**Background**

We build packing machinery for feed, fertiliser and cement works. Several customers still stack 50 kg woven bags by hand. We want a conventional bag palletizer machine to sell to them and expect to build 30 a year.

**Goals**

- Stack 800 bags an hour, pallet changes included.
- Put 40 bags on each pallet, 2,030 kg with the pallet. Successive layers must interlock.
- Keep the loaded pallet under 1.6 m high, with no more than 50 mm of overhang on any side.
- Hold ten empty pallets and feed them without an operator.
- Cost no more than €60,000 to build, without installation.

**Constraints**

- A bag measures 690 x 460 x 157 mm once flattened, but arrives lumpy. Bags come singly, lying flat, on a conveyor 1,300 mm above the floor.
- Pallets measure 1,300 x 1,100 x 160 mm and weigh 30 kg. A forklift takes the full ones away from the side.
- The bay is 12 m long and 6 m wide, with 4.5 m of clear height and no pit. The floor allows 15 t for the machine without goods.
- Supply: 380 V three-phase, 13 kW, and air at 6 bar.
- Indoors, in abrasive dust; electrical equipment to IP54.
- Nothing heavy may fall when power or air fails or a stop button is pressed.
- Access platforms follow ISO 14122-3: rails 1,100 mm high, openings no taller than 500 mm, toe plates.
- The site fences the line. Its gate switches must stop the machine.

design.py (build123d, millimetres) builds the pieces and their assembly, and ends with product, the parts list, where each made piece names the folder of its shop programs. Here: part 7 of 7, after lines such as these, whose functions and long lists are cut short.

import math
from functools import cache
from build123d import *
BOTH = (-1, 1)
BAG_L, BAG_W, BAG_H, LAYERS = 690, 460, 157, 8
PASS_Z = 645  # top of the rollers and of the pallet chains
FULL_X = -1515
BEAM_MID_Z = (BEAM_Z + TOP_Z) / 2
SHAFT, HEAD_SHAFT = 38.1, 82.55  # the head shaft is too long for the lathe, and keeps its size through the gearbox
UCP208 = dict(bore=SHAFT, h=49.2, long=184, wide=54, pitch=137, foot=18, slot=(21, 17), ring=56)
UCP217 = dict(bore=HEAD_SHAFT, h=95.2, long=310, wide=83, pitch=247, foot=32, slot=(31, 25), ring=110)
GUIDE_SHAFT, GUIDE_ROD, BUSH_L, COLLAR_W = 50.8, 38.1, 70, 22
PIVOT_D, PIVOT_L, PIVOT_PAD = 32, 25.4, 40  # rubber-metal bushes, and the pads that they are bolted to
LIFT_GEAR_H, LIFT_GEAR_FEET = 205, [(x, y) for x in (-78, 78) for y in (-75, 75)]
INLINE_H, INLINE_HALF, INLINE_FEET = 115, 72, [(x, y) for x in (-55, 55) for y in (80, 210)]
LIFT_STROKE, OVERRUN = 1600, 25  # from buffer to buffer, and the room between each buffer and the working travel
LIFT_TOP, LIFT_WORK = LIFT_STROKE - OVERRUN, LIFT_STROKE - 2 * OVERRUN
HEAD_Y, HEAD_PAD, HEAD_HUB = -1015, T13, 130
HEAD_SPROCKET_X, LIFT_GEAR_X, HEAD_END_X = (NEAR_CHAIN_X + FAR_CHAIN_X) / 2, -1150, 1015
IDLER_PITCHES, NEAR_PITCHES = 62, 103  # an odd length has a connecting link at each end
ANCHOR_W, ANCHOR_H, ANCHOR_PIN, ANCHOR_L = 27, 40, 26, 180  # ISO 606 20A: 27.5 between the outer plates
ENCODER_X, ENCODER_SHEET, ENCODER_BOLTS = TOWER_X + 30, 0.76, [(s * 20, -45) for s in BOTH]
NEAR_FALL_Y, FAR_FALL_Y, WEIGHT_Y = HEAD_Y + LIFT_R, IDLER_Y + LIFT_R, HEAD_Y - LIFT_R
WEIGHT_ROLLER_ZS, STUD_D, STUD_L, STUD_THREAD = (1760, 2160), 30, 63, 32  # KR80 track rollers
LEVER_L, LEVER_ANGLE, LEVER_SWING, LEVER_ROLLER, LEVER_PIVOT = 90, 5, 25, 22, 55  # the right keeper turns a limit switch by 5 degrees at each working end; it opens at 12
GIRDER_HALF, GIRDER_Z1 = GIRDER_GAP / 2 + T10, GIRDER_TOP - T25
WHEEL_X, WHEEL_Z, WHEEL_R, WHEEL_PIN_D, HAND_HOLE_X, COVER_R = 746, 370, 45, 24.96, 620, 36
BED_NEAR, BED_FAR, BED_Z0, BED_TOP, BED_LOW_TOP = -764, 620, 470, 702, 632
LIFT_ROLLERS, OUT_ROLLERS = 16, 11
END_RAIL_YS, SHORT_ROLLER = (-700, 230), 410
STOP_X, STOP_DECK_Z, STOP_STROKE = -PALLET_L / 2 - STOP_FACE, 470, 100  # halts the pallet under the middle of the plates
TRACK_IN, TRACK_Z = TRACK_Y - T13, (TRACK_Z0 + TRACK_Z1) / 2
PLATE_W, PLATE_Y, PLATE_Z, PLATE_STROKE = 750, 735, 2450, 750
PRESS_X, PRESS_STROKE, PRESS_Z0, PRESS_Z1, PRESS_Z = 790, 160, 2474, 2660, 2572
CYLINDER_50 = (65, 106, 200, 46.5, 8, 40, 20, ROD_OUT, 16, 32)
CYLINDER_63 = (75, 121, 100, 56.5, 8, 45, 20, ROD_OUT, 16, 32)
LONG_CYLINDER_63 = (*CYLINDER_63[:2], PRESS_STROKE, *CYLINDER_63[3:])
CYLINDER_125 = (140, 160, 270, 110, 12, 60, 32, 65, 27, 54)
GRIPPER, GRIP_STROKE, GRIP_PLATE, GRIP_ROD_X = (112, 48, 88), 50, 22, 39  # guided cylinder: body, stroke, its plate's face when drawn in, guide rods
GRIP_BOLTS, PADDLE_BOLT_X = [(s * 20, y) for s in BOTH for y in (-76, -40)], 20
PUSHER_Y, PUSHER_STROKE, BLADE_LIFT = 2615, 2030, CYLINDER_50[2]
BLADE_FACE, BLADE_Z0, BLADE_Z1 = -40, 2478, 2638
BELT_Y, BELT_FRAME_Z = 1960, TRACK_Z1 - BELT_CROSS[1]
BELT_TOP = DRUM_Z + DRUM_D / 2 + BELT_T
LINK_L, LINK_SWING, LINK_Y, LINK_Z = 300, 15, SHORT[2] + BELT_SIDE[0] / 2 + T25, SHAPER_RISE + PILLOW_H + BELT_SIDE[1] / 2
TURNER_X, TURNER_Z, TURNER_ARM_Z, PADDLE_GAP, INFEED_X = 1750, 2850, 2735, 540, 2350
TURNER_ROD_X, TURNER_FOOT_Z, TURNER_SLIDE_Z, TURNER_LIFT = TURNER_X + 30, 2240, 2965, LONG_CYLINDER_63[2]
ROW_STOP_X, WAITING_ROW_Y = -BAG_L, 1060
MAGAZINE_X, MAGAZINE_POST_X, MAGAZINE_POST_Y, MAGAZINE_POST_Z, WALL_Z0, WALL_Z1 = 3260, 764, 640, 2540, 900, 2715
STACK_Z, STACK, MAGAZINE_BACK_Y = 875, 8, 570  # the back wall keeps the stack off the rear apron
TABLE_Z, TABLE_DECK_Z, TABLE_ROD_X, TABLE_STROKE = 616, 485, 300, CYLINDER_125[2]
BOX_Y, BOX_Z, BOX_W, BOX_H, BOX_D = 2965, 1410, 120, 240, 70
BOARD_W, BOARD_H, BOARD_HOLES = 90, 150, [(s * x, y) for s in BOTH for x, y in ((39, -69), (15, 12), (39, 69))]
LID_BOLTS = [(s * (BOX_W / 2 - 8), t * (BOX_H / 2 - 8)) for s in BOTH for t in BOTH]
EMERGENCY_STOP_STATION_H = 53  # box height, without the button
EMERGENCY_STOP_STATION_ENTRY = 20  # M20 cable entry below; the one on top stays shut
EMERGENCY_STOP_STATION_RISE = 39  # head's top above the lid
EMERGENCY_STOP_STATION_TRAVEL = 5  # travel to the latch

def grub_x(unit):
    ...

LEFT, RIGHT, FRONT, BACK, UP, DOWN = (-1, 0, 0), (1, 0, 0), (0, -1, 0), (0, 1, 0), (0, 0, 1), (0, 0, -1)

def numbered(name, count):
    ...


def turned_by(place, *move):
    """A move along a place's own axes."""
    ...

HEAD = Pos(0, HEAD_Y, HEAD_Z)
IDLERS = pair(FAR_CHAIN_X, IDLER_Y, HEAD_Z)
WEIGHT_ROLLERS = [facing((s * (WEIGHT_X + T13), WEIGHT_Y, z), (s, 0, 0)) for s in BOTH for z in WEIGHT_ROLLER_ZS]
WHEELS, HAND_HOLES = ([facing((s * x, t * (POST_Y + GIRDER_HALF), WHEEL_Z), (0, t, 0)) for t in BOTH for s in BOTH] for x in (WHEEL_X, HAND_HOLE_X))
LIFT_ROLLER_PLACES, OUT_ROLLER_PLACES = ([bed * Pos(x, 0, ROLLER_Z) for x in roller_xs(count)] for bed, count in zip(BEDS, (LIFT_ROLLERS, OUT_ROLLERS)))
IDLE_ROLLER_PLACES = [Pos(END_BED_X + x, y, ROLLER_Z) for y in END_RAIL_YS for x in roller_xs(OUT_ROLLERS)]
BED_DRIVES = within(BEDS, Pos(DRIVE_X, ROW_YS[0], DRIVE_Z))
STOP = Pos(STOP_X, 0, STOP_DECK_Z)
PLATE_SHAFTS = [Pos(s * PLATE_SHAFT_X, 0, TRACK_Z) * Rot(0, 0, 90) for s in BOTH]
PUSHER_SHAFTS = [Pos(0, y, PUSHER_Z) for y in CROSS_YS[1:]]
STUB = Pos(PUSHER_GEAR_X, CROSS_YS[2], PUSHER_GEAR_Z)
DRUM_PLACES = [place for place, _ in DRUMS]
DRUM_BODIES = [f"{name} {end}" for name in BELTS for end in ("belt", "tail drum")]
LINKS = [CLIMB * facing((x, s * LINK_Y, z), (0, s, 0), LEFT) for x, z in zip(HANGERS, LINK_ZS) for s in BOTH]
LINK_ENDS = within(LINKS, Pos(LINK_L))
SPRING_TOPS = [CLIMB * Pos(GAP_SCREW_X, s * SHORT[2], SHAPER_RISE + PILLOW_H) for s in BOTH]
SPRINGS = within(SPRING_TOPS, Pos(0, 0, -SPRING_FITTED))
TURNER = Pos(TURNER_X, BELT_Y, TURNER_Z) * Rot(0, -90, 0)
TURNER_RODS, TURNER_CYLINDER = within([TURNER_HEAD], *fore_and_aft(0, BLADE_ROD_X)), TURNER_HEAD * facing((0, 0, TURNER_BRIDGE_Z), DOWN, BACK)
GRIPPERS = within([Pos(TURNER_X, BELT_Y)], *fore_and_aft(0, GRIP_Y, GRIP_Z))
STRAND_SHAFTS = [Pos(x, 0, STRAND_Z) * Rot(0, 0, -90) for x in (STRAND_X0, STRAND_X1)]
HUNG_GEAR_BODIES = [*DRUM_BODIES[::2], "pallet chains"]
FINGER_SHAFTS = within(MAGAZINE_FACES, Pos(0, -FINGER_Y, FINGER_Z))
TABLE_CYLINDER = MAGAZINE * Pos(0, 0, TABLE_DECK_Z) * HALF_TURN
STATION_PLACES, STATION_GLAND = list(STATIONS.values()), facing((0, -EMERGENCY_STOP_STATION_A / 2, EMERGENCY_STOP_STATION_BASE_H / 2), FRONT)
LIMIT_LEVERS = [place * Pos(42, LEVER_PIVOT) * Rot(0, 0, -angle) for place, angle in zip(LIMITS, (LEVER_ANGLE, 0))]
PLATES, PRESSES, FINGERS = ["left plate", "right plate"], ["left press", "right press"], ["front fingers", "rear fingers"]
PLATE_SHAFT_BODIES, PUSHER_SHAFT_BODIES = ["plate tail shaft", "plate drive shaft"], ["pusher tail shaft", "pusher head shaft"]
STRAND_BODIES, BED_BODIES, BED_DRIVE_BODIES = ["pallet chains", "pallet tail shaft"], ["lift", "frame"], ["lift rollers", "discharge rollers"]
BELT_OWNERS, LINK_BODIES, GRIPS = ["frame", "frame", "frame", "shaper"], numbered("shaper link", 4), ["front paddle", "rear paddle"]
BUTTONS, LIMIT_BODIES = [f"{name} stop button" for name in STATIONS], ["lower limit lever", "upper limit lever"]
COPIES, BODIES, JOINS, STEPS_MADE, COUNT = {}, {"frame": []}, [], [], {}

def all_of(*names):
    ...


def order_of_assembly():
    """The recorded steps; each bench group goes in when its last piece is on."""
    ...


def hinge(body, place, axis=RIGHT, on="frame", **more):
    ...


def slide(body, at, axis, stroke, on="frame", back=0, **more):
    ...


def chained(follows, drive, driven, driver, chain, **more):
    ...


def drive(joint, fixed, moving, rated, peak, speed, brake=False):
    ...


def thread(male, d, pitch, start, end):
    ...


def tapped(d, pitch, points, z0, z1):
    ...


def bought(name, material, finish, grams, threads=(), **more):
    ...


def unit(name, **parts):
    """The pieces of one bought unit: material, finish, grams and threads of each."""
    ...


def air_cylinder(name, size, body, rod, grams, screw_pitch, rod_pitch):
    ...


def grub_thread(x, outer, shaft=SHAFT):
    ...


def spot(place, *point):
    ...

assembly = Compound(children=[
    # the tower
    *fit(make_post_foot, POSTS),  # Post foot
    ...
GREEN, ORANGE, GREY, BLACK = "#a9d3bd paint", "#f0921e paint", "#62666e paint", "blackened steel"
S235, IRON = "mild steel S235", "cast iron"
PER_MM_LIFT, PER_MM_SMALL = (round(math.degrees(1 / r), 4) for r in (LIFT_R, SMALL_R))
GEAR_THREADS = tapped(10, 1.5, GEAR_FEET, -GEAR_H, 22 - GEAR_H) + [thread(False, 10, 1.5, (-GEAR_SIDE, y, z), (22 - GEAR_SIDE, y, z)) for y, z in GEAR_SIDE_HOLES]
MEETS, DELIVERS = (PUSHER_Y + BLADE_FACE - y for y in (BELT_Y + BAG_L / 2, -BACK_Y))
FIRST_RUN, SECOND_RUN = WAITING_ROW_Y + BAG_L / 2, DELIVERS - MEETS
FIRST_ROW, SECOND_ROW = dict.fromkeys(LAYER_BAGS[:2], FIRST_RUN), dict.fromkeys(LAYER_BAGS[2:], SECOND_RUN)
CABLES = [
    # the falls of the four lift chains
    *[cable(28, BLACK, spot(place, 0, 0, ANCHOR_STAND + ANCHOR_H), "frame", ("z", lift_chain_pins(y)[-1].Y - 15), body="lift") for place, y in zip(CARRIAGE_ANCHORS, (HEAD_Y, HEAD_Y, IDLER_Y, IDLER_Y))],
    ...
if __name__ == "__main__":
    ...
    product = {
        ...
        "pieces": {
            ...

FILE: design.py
            "Key": bought("parallel key DIN6885 A 10 x 8 x 36", "steel C45", "steel", 21),
            "Head key": bought("parallel key DIN6885 A 22 x 14 x 70", "steel C45", "steel", 158),
            "Gear key": bought("parallel key DIN6885 A 22 x 14 x 140", "steel C45", "steel", 327),
            **unit("pillow block UCP208-24, shaft 38.1", pillow_block=(IRON, "#34363a paint", 1380), pillow_insert=("bearing steel 100Cr6", "steel", 640, grub_thread(grub_x(UCP208), 56))),
            **unit("pillow block UCP217-52, shaft 82.55", head_pillow_block=(IRON, "#34363a paint", 7200), head_insert=("bearing steel 100Cr6", BLACK, 3600, grub_thread(grub_x(UCP217), UCP217["ring"], HEAD_SHAFT))),
            **unit("flanged bearing unit UCF208-24, shaft 38.1", flange_bearing=(IRON, "#26272a paint", 1300), flange_insert=("bearing steel 100Cr6", BLACK, 640, grub_thread(grub_x(UCP208), 56))),
            **unit("stud track roller KR80 PP, 80 x 35, sealed needle bearing", track_roller=("bearing steel 100Cr6", "steel", 960),
                   track_roller_stud=("bearing steel 100Cr6", "steel", 650, [thread(True, STUD_D, 1.5, (0, 0, STUD_THREAD - STUD_L), (0, 0, -STUD_L))])),
            "Large bush": bought("graphite-plugged bronze bush 50.8 x 60 x 70", "bronze", "bronze", 460),
            "Small bush": bought("graphite-plugged bronze bush 38.1 x 46 x 70", "bronze", "bronze", 300),
            "Wheel bush": bought("graphite-plugged bronze bush 25 x 32 x 70", "bronze", "bronze", 180),
            **unit("rubber-metal bush 12 x 32 x 20, sleeve 25.4 long", pivot_bush=("steel", BLACK, 45), pivot_sleeve=("steel", "steel", 40)),
            "Buffer": bought("rubber buffer 80 x 73, M10 stud", "rubber", "black rubber", 600, [thread(True, 10, 1.5, (0, 0, 0), (0, 0, -16))]),
            "Top buffer": bought("rubber end buffer 75 x 50, M12 stud, 440 N/mm", "rubber", "black rubber", 360, [thread(True, 12, 1.75, (0, 0, 0), (0, 0, -37))]),
            "Stop collar": bought("shaft collar 50.8 x 76 x 22", "steel C45", BLACK, 430, grub_thread(0, 76, GUIDE_SHAFT)),
            "Sprocket": bought("sprocket 08B-1, 21 hardened teeth, bore 38.1, keyway 10", "steel C45", "steel", 870, grub_thread(8, 68)),
            "Pallet sprocket": bought("sprocket 12B-1, 19 hardened teeth, bore 38.1, keyway 10", "steel C45", "steel", 1400, grub_thread(8, 68)),
            "Head sprocket": bought("double-single sprocket 20A, 19 hardened teeth, bore 82.55, keyway 22", "steel C45", BLACK, 10500, grub_thread(0, HEAD_HUB, HEAD_SHAFT)),
            **unit("idler sprocket 20A, 19 hardened teeth, on a sealed ball bearing", idler_sleeve=("bearing steel 100Cr6", "steel", 1200), idler_sprocket=("steel C45", BLACK, 4800)),
            # The lift chains weigh 124 g a pitch; their grams leave out the falls
            "Near lift chain": bought(f"roller chain 20A-1, {NEAR_PITCHES} pitches with two connecting links, 87 kN", "steel", BLACK, 5830),
            "Far lift chain": bought(f"roller chain 20A-1, {NEAR_PITCHES + IDLER_PITCHES} pitches with two connecting links, 87 kN", "steel", BLACK, 13520),
            "Chain anchor": bought("chain anchor bolt M20 for 20A", "alloy steel 42CrMo4", BLACK, 660, [thread(True, 20, 2.5, (0, 0, 0), (0, 0, -ANCHOR_L))]),
            "Lift chain guide": bought("chain guide for 20A, polyethylene T-profile in a weld-on steel C-rail, 1320 long", S235, GREEN, 1300),
            "Plate chain guide": bought("chain guide, flat polyethylene profile in a weld-on steel C-rail, 1560 long", S235, GREEN, 1580),
            "Chain adjuster": bought("chain adjuster for 08B-1, two draw screws with lock nuts", "steel C45", BLACK, 250),
            "Roller chain": bought("roller chain 08B-1 with a cranked link, 45 pitches", "steel", BLACK, 400),
            "Bed drive chain": bought("roller chain 08B-1, 64 pitches", "steel", BLACK, 560),
            "Plate chain": bought("roller chain 08B-1, 7 m, ends pinned to two adjusters", "steel", BLACK, 4900),
            "Pusher chain": bought("roller chain 08B-1, 5.7 m, ends pinned to an adjuster", "steel", BLACK, 3950),
            "Pusher drive chain": bought("roller chain 12B-1, 36 pitches, 29 kN", "steel", BLACK, 800),
            "Pallet chain": bought("roller chain 12B-1, straight plates, 286 pitches", "steel", BLACK, 6800),
            "Grouping belt": bought("cross-rigid EP conveyor belt 1120 x 4 with bare low-friction fabric on top, laced, 3710 long", "rubber", "black rubber", 20000),
            "Wide lagging": bought("rubber drum lagging 6.35 thick, 1140 wide", "rubber", "black rubber", 4000),
            "Narrow lagging": bought("rubber drum lagging 6.35 thick, 740 wide", "rubber", "black rubber", 2600),
            "Short belt": bought("EP fabric conveyor belt 720 x 4, laced, 3710 long", "rubber", "black rubber", 12900),
            "Climbing belt": bought("rough-top EP fabric conveyor belt 720 x 4, laced, 6005 long", "rubber", "black rubber", 21200),
            **unit("conveyor roller 89 x 1272 on ball bearings, two 08B sprockets of 21 teeth", driven_roller=("steel", "chrome", 13500),
                   driven_roller_axle=("steel", "steel", 3400, [thread(False, 10, 1.5, (0, y, 0), (0, y + depth, 0)) for y, depth in ((BED_NEAR, 25), (BED_FAR, -25))])),
            **unit("conveyor roller 89 x 394 on ball bearings", idle_roller=("steel", "chrome", 4200),
                   idle_roller_axle=("steel", "steel", 1000, [thread(False, 10, 1.5, (0, y, 0), (0, y + depth, 0)) for y, depth in ((0, 25), (SHORT_ROLLER, -25))])),
            **unit("helical-bevel gear motor, 380 V 4 kW, 58:1, 80 Nm spring brake, IP55", lift_gearmotor=(IRON, GREY, 101600, tapped(16, 2, LIFT_GEAR_FEET, -LIFT_GEAR_H, 30 - LIFT_GEAR_H)),
                   lift_gearmotor_output=("steel C45", BLACK, 8000, grub_thread(117, UCP217["ring"], HEAD_SHAFT))),
            **unit("helical-bevel gear motor, 380 V 1.5 kW, 12:1, spring brake and encoder, IP55", axis_gearmotor=(IRON, GREY, 39000, GEAR_THREADS),
                   axis_gearmotor_output=("steel C45", "steel", 3000, grub_thread(75, 56))),
            **unit("helical-bevel gear motor, 380 V 0.75 kW, 25:1, spring brake and encoder, IP55", belt_gearmotor=(IRON, GREY, 32000, GEAR_THREADS),
                   belt_gearmotor_output=("steel C45", "steel", 3000, grub_thread(75, 56))),
            **unit("in-line helical gear motor, 380 V 0.75 kW, 25:1, spring brake, IP55", bed_gearmotor=(IRON, GREY, 28000, tapped(10, 1.5, INLINE_FEET, -INLINE_H, 22 - INLINE_H)),
                   bed_gearmotor_shaft=("steel C45", "steel", 2000)),
            **air_cylinder("ISO 15552 air cylinder 50 x 200 with spring-applied rod lock, reed switches, 1178 N at 6 bar", CYLINDER_50, "blade_cylinder", "blade_piston", 3300, 1.25, 1.5),
            **air_cylinder("ISO 15552 air cylinder 63 x 100, reed switches, 1870 N at 6 bar", CYLINDER_63, "short_cylinder", "short_piston", 2300, 1.25, 1.5),
            **air_cylinder("ISO 15552 air cylinder 63 x 160, reed switches, 1870 N at 6 bar", LONG_CYLINDER_63, "press_cylinder", "press_piston", 2700, 1.25, 1.5),
            **air_cylinder("ISO 15552 air cylinder 63 x 160 with spring-applied rod lock, reed switches, 1870 N at 6 bar", LONG_CYLINDER_63, "turner_cylinder", "turner_piston", 4200, 1.25, 1.5),
            **unit("guided air cylinder 32 x 50, two guide rods, reed switch, pulls 360 N at 6 bar", grip_cylinder=("aluminium", "anodised aluminium", 1100, tapped(8, 1.25, GRIP_BOLTS, GRIPPER[1] / 2, GRIPPER[1] / 2 - 15)),
                   grip_piston=("steel C45", "chrome", 1300, [thread(False, 8, 1.25, (s * PADDLE_BOLT_X, GRIP_PLATE, 0), (s * PADDLE_BOLT_X, GRIP_PLATE - 12, 0)) for s in BOTH])),
            **air_cylinder("ISO 15552 air cylinder 125 x 270, three reed switches, throttled pilot-operated check valve with hand bleed on each port, 7360 N at 6 bar", CYLINDER_125, "table_cylinder", "table_piston", 11400, 1.75, 2),
            **unit("rotary air actuator, cylinder bore 63, 25 degrees, 30 Nm at 6 bar", finger_actuator=("aluminium", "#34363a paint", 2600), finger_actuator_pinion=("steel C45", "steel", 1400, grub_thread(-53, 56))),
            **unit("incremental encoder 24 V, 1024 pulses", encoder=("aluminium", "#26272a paint", 130),
                   encoder_shaft=("stainless steel 303", "steel", 50, [thread(True, 8, 1.25, (0, 0, HEAD_END_X - ENCODER_X), (0, 0, HEAD_END_X - ENCODER_X - 14))])),
            **unit("warning beacon 24 V 5 W, M10 stud", beacon_base=("ABS", "white plastic", 280, [thread(True, 10, 1.5, (0, 0, 0), (0, 0, -14))]), beacon_dome=("PC", "#d0182c plastic", 110)),
            "Proximity switch": bought("inductive proximity sensor M18, range 8, 24 V PNP, M12 plug", "brass", "nickel", 60, [thread(True, 18, 1, (0, 0, 25), (0, 0, -25))]),
            "Photo eye": bought("photoelectric sensor M18 with background suppression, range 400, 24 V PNP, M12 plug", "brass", "nickel", 60, [thread(True, 18, 1, (0, 0, 25), (0, 0, -25))]),
            **unit("roller lever limit switch 24 V, 2 NC, spring return, IP67", limit_switch=("zinc", "#c9d2d0 paint", 250), limit_switch_lever=("steel", "zinc steel", 70)),
            **unit("junction box 120 x 240 x 70 with four glands and brass inserts, IP65", junction_box_lid=("ABS", "white plastic", 150),
                   junction_box=("ABS", "white plastic", 380, tapped(4, 0.7, LID_BOLTS, BOX_D - 5, BOX_D - 21) + tapped(3, 0.5, BOARD_HOLES, 14, 5))),
            "Window trim": bought("push-on EPDM grommet strip for 12.7 plate", "rubber", "black rubber", 22),
            "Slot trim": bought("push-on EPDM grommet strip for 16 plate", "rubber", "black rubber", 9),
            "Hole trim": bought("push-on EPDM grommet strip for 6.35 plate", "rubber", "black rubber", 7),
            "Duct": bought("cable duct 70 x 64", "PVC", "#d8d0c8 plastic", 1300),
            **unit("emergency stop station 68 x 68, 40 mm head, 2 NC", emergency_stop_station_lid=("abs", "yellow plastic", 40),
                   emergency_stop_station_base=("abs", "grey plastic", 71, [thread(False, EMERGENCY_STOP_STATION_ENTRY, 1.5, spot(STATION_GLAND, 0, 0, 0), spot(STATION_GLAND, 0, 0, -8))]),
                   emergency_stop_station_collar=("pa6", "black plastic", 14), emergency_stop_station_head=("pa6", "red plastic", 14)),
            "Cable gland": bought("cable gland M20 x 1.5, cable 7 to 13 mm, nylon, IP68", "pa6", "grey plastic", 13, [thread(True, EMERGENCY_STOP_STATION_ENTRY, 1.5, (0, 0, 0), (0, 0, -8))]),
            "Base connector": bought("terminal box with two heavy-duty sockets 24B: 64 poles 500 V 16 A, 108 poles 250 V 10 A, earth stud, IP65", "aluminium", "grey paint", 2600),
            "Valve island": bought("valve island, six 5/2 solenoid valves 24 V 1 W, sixteen inputs, IP65", "aluminium", "anodised aluminium", 1900),
            "Valve box": bought("valve terminal in a box 250 x 250 x 100, one 5/3 exhaust-centre and two 5/2 solenoid valves 24 V 1 W, sixteen inputs, IP65", "ABS", "#d8d0d0 plastic", 3400),
            "Air service unit": bought("air service unit G1/2: shut-off valve, 24 V dump valve, filter-regulator, gauge", "aluminium", "grey paint", 1700),
            "Guard mesh": bought("flattened expanded steel 76 x 40 x 3, 2 thick", S235, ORANGE, 1600),
            "Pallet": bought("pallet 1300 x 1100 x 160", "HDPE", "#8e2f30 plastic", 30000, prop=True),
            "Bag": bought("filled woven bag, 50 kg", "PP", "#f4f0f4 plastic", 50000, prop=True),
        },
        "bodies": BODIES,
        # Tower, top frame, track, grouping conveyor, buffer table, platform and stairs are each welded and painted at the works, and bolted together on site.
        # Bolts, set screws, rod ends and roller studs go in with thread locker
        "joins": [*JOINS, ["Lock pin collar-1", "Lock pin holder-1", "rests"],
                  *[[bag, "Pallet-2", "rests"] for bag in all_of("Bag")[:5]],
                  *[[f"Bag-{5 * k + 5 + upper}", f"Bag-{5 * k + lower}", "rests"] for k in range(LAYERS - 1) for upper, lower in ((1, 5), (2, 3), (3, 2), (4, 1), (4, 2), (5, 1))]],
        "joints": [
            slide("lift", (0, 0, WHEEL_Z), UP, LIFT_TOP, back=OVERRUN),
            slide("counterweight", (0, WEIGHT_Y, 2000), DOWN, LIFT_TOP, back=OVERRUN),
            hinge("head shaft", HEAD),
            *[hinge(name, Pos(place.position)) for name, place in zip(("left idler", "right idler"), IDLERS)],
            *[hinge(name, place * Pos(0, 0, -GIRDER_HALF), UP, "lift") for name, place in zip(numbered("guide wheel", 4), WHEELS)],
            *[hinge(name, place * Pos(0, 0, 18), UP, "counterweight") for name, place in zip(numbered("weight roller", 4), WEIGHT_ROLLERS)],
            *[slide(name, (s * PLATE_W / 2, 0, TRACK_Z), (s, 0, 0), PLATE_STROKE) for name, s in zip(PLATES, BOTH)],
            *map(hinge, PLATE_SHAFT_BODIES, PLATE_SHAFTS),
            *[slide(name, (s * PRESS_X, 0, PRESS_Z), (-s, 0, 0), PRESS_STROKE) for name, s in zip(PRESSES, BOTH)],
            slide("pusher", (0, PUSHER_Y, BEAM_MID_Z), FRONT, PUSHER_STROKE),
            slide("blade lift", (0, PUSHER_Y, BLADE_Z1), UP, BLADE_LIFT, "pusher"),
            *map(hinge, [*PUSHER_SHAFT_BODIES, "pusher motor"], [*PUSHER_SHAFTS, STUB]),
            hinge(LINK_BODIES[0], Pos(spot(LINKS[0], 0, 0, PIVOT_L / 2)), BACK, range=[0, LINK_SWING], holds_by="load"),
            *[hinge(name, Pos(spot(place, 0, 0, PIVOT_L / 2)), BACK) for name, place in zip(LINK_BODIES[1:], LINKS[1:])],
            hinge("shaper", Pos(spot(LINK_ENDS[0], 0, 0, PIVOT_L / 2)), BACK, LINK_BODIES[0]),
            *[hinge(name, place, on=BELT_OWNERS[k // 2]) for k, (name, place) in enumerate(zip(DRUM_BODIES, DRUM_PLACES))],
            slide("turner lift", TURNER_CYLINDER.position, UP, TURNER_LIFT),
            hinge("turner", TURNER, on="turner lift", range=[0, 270]),
            *[slide(name, place.position, turned_by(place, *FRONT), GRIP_STROKE, "turner") for name, place in zip(GRIPS, GRIPPERS)],
            slide("pallet stop", STOP.position, UP, STOP_STROKE, "lift"),
            *[hinge(name, place, FRONT, on) for name, place, on in zip(BED_DRIVE_BODIES, BED_DRIVES, BED_BODIES)],
            *[hinge(name, place, FRONT, "lift") for name, place in zip(numbered("lift roller", LIFT_ROLLERS), LIFT_ROLLER_PLACES)],
            *[hinge(name, place, FRONT) for name, place in zip(numbered("discharge roller", OUT_ROLLERS), OUT_ROLLER_PLACES)],
            *[hinge(name, place, FRONT) for name, place in zip(numbered("idle roller", 2 * OUT_ROLLERS), IDLE_ROLLER_PLACES)],
            *map(hinge, STRAND_BODIES, STRAND_SHAFTS),
            slide("magazine table", TABLE_CYLINDER.position, UP, TABLE_STROKE),
            *[hinge(name, place, range=[0, 25]) for name, place in zip(FINGERS, FINGER_SHAFTS)],
            *[hinge(name, place * Pos(0, 0, 32), UP, range=swing) for name, place, swing in zip(LIMIT_BODIES, LIMIT_LEVERS, ([LEVER_ANGLE - LEVER_SWING, LEVER_ANGLE], [0, LEVER_SWING]))],
            *[slide(name, spot(place, 0, 0, EMERGENCY_STOP_STATION_H + EMERGENCY_STOP_STATION_RISE), turned_by(place, *DOWN), EMERGENCY_STOP_STATION_TRAVEL) for name, place in zip(BUTTONS, STATION_PLACES)],
            slide("full pallet", (FULL_X, 0, PASS_Z), LEFT, 2000, loose=True),
            slide("empty pallet", (MAGAZINE_X, 0, PASS_Z), LEFT, MAGAZINE_X, "lift", loose=True),
            slide("pallet stack", (MAGAZINE_X, 0, STACK_Z), UP, 30, loose=True),
            *[slide(name, (0, WAITING_ROW_Y, BELT_TOP), FRONT, FIRST_RUN, loose=True) for name in FIRST_ROW],
            *[slide(name, (0, BELT_Y, BELT_TOP), FRONT, SECOND_RUN, loose=True, after=FIRST_ROW) for name in SECOND_ROW],
            slide("incoming bag", (INFEED_X, BELT_Y, BELT_TOP), LEFT, 0, type="turn-slide", about=list(UP), range={"slide": [0, 1400], "turn": [0, 90]}, loose=True, after=FIRST_ROW | SECOND_ROW),
        ],
        "stops": [
            {"joint": "lift", "at": -OVERRUN, "between": ["Girder sole-1", "Buffer-1"]},
            {"joint": "lift", "at": LIFT_TOP, "between": ["Near girder cap-1", "Top buffer-1"]},
            {"joint": "left plate", "at": PLATE_STROKE, "between": ["Large bush housing-4", "Stop collar-1"]},
            {"joint": "pusher", "at": PUSHER_STROKE, "between": ["Large bush housing-9", "Stop collar-5"]},
            {"joint": "pusher", "at": 0, "between": ["Large bush housing-10", "Stop collar-7"]},
            {"joint": LINK_BODIES[0], "at": 0, "between": ["Spring spigot-1", "Gap screw-1"]},
            {"joint": LINK_BODIES[0], "at": LINK_SWING, "between": ["Shaper drop arm-1", "Shaper hanger-1"]},
        ],
        "loops": [{"between": [name, "shaper"], "at": list(spot(place, 0, 0, PIVOT_L / 2)), "axis": list(BACK)} for name, place in zip(LINK_BODIES[1:], LINK_ENDS[1:])],
        "springs": [{"copy": copy, "from": ["frame", list(foot.position)], "to": ["shaper", list(top.position)]} for copy, foot, top in zip(all_of("Shaper spring"), SPRINGS, SPRING_TOPS)],
        "followers": [{"joint": name, "between": [lever, "Weight keeper-2"], "toward": -s} for name, lever, s in zip(LIMIT_BODIES, all_of("Limit switch lever"), BOTH)],

        "couples": [
            chained("head shaft", "lift", "Head sprocket-1", "Chain anchor-5", "Near lift chain-1", ratio=PER_MM_LIFT),
            chained("counterweight", "head shaft", "Chain anchor-2", "Head sprocket-2", "Near lift chain-2", ratio=1 / PER_MM_LIFT),
            *[chained(name, "head shaft", f"Idler sprocket-{k}", f"Head sprocket-{k}", f"Far lift chain-{k}", ratio=1) for k, name in enumerate(("left idler", "right idler"), 1)],
            chained("plate drive shaft", "left plate", "Sprocket-6", "Chain adjuster-1", "Plate chain-1", ratio=-PER_MM_SMALL),
            chained("right plate", "plate drive shaft", "Chain adjuster-4", "Sprocket-5", "Plate chain-2", ratio=-1 / PER_MM_SMALL),
            chained("plate tail shaft", "plate drive shaft", "Sprocket-4", "Sprocket-6", "Plate chain-1"),
            chained("pusher head shaft", "pusher", "Sprocket-10", "Chain adjuster-5", "Pusher chain-1", ratio=-PER_MM_SMALL),
            chained("pusher tail shaft", "pusher head shaft", "Sprocket-7", "Sprocket-9", "Pusher chain-2"),
            chained("pusher motor", "pusher head shaft", "Pallet sprocket-6", "Pallet sprocket-5", "Pusher drive chain-1"),
            chained("lift roller 1", "lift rollers", "Driven roller-1", "Sprocket-1", "Bed drive chain-1"),
            chained("discharge roller 1", "discharge rollers", f"Driven roller-{LIFT_ROLLERS + 1}", "Sprocket-2", "Bed drive chain-2"),
            *[chained(f"lift roller {k + 1}", f"lift roller {k}", f"Driven roller-{k + 1}", f"Driven roller-{k}", f"Roller chain-{k}") for k in range(1, LIFT_ROLLERS)],
            *[chained(f"discharge roller {k + 1}", f"discharge roller {k}", f"Driven roller-{LIFT_ROLLERS + k + 1}", f"Driven roller-{LIFT_ROLLERS + k}", f"Roller chain-{LIFT_ROLLERS + k - 1}") for k in range(1, OUT_ROLLERS)],
            chained("pallet tail shaft", "pallet chains", "Pallet sprocket-3", "Pallet sprocket-1", "Pallet chain-1"),
            chained("grouping tail drum", "grouping belt", "Wide lagging-2", "Wide lagging-1", "Grouping belt-1"),
            *[chained(f"{name} tail drum", f"{name} belt", f"Narrow lagging-{2 * k}", f"Narrow lagging-{2 * k - 1}", belt)
              for k, (name, belt) in enumerate((("speed-up", "Short belt-1"), ("climbing", "Climbing belt-1"), ("shaper", "Short belt-2")), 1)],
        ],
        # Four-pole motors at 1440 rpm, gears 95% efficient, inverters that give 150% at the peak; cylinders at 70% of their force at 6 bar
        "drives": [
            drive("lift", "Lift gearmotor-1", "Lift gearmotor output-1", 15100, 22600, 250, True),
            drive("left plate", "Axis gearmotor-1", "Axis gearmotor output-1", 2650, 3980, 500, True),
            drive("pusher", "Axis gearmotor-2", "Axis gearmotor output-2", 2600, 3900, 535, True),
            *[drive(name, f"Belt gearmotor-{k}", f"Belt gearmotor output-{k}", 118, 177, speed, True)
              for k, (name, speed) in enumerate(zip([*HUNG_GEAR_BODIES, "turner"], (325, 345, 290, 290, 165, 150)), 1)],
            *[drive(name, f"Bed gearmotor-{k}", f"Bed gearmotor shaft-{k}", 118, 177, 345, True) for k, name in enumerate(BED_DRIVE_BODIES, 1)],
            drive("pallet stop", "Short cylinder-1", "Short piston-1", 1310, 1870, 200),
            *[drive(name, f"Press cylinder-{k}", f"Press piston-{k}", 1310, 1870, 200) for k, name in enumerate(PRESSES, 1)],
            *[drive(name, f"Grip cylinder-{k}", f"Grip piston-{k}", 250, 360, 300) for k, name in enumerate(GRIPS, 1)],
            drive("turner lift", "Turner cylinder-1", "Turner piston-1", 1180, 1680, 200, True),
            drive("blade lift", "Blade cylinder-1", "Blade piston-1", 690, 990, 300, True),
            drive("magazine table", "Table cylinder-1", "Table piston-1", 5150, 7360, 100),
            *[drive(name, f"Finger actuator-{k}", f"Finger actuator pinion-{k}", 21, 30, 60) for k, name in enumerate(FINGERS, 1)],
        ],
        "tools": [{"on": "Driven roller axle-8", "at": [0, 0, PASS_Z], "payload_kg": 2030}],
        # Rails, from the cabinet to the base connector: 3 x 380 V, 13 kW, 28 A behind a 32 A breaker, through one fused inverter for each motor; 24 V DC, fused at 5 A.
        # Earth: a 6 mm2 lead to its own bolt on the tower, and a core of each motor cable. Air at 6 bar comes to the service unit.
        # Lift: 5.5 kW inverter with braking resistor, 13 A peak, 4 x 2.5 mm2; its brake on a contactor, 3 x 1 mm2; its encoder on a counter input.
        # Plates and pusher: 2.2 kW inverters, 5.5 A peak. Four belts, turner, pallet chains and two roller beds: 1.1 kW inverters, 3 A peak.
        # These ten have hybrid cables: 4 x 1.5 mm2, two brake cores and, but for the roller beds, the encoder's pairs.
        #: 24 V, 30 mA each. Lift down and up, plates shut and open, pusher home, row full, stack top, pallet on the lift,
        # discharge gap and discharge full go to the sensor board, and by one multicore to PLC inputs. Bag count, bag at turner and turner home go to the valve
        # island's inputs; magazine low, pallet waiting and infeed gap to the valve box's. The lift moves only while both gap eyes are clear.
        # Beacon, valves and dump valve: 24 V PLC outputs. Two final limit switches, 11 past each working end: wired to the lift inverter's safe torque off and its brake.
        # At the middle reed switch the table's 5/3 valve vents both hoses, and the check valves halt it where the fingers swing in under the second pallet's deck.
        # Each check valve's pilot line comes from the other one's hose and isn't drawn.
        # The reed switches' leads run with the hoses to the valve terminals' inputs and aren't drawn, nor are ties and floor covers
        # Six stop buttons, each on its own cable: two channels in series to the safety relay, which takes the torque off all inverters, drops the brakes and vents the air.
        # Without air the rod locks clamp the blade and the turner where they are; their release lines run with the hoses and aren't drawn
        # The line works inside the site's fence, whose gate switches share that relay
        "cables": CABLES,
        # What is "wound" is laid round in place: chains are closed by a link, belts laced, lagging bonded, grommet strips pushed on
        # The stack's lowest pallet is put before the fingers, which in use swing out to let it in
        "order": order_of_assembly(),
        "show": [
            {"move": {"full pallet": 2000, "empty pallet": MAGAZINE_X, "discharge rollers": 2580, "lift rollers": 4200, "pallet chains": 3230, "pallet stop": STOP_STROKE,
                      "climbing belt": 900, "shaper belt": 900, "speed-up belt": 390, "incoming bag.slide": INFEED_X - TURNER_X}, "seconds": 2.5},
            {"move": {"pallet stop": 0, "pusher": MEETS, **dict.fromkeys(GRIPS, (PADDLE_GAP - BAG_W) / 2)}, "seconds": 0.5},
            {"move": {"lift": LIFT_WORK, "magazine table": 239, "pusher": DELIVERS - FIRST_RUN, **dict.fromkeys(SECOND_ROW, SECOND_RUN - FIRST_RUN), "turner": 90, "incoming bag.turn": 90}, "seconds": 2},
            {"move": {"pusher": DELIVERS, **FIRST_ROW, **SECOND_ROW, "magazine table": 269, "pallet stack": 30, **dict.fromkeys(GRIPS, 0), "turner lift": TURNER_LIFT}, "seconds": 1.5},
            {"move": {**dict.fromkeys(PRESSES, PRESS_X - BAG_L), "blade lift": BLADE_LIFT, "front fingers": 25, "rear fingers": 25}, "seconds": 0.6},
            {"move": {"left plate": PLATE_STROKE, "pusher": 0, "grouping belt": -325, "speed-up belt": 920, "incoming bag.slide": 1400, "front fingers": 0, "rear fingers": 0}, "seconds": 1.5},
        ],
        "carries": [{"on": [f"Driven roller-{k}" for k in range(5, 13)], "newtons": 20000}, {"on": all_of("Sliding plate"), "newtons": 2500}, {"on": ["Deck plate-1"], "newtons": 2000}],
        "stands": False,
        "mounted": all_of("Post foot", "Leg foot", "Bumper foot", "Belt leg foot", "Magazine foot"),
        "spec": {"grams": 13_000_000, "volts": 380, "watts": 13000, "ip": 54},
    }
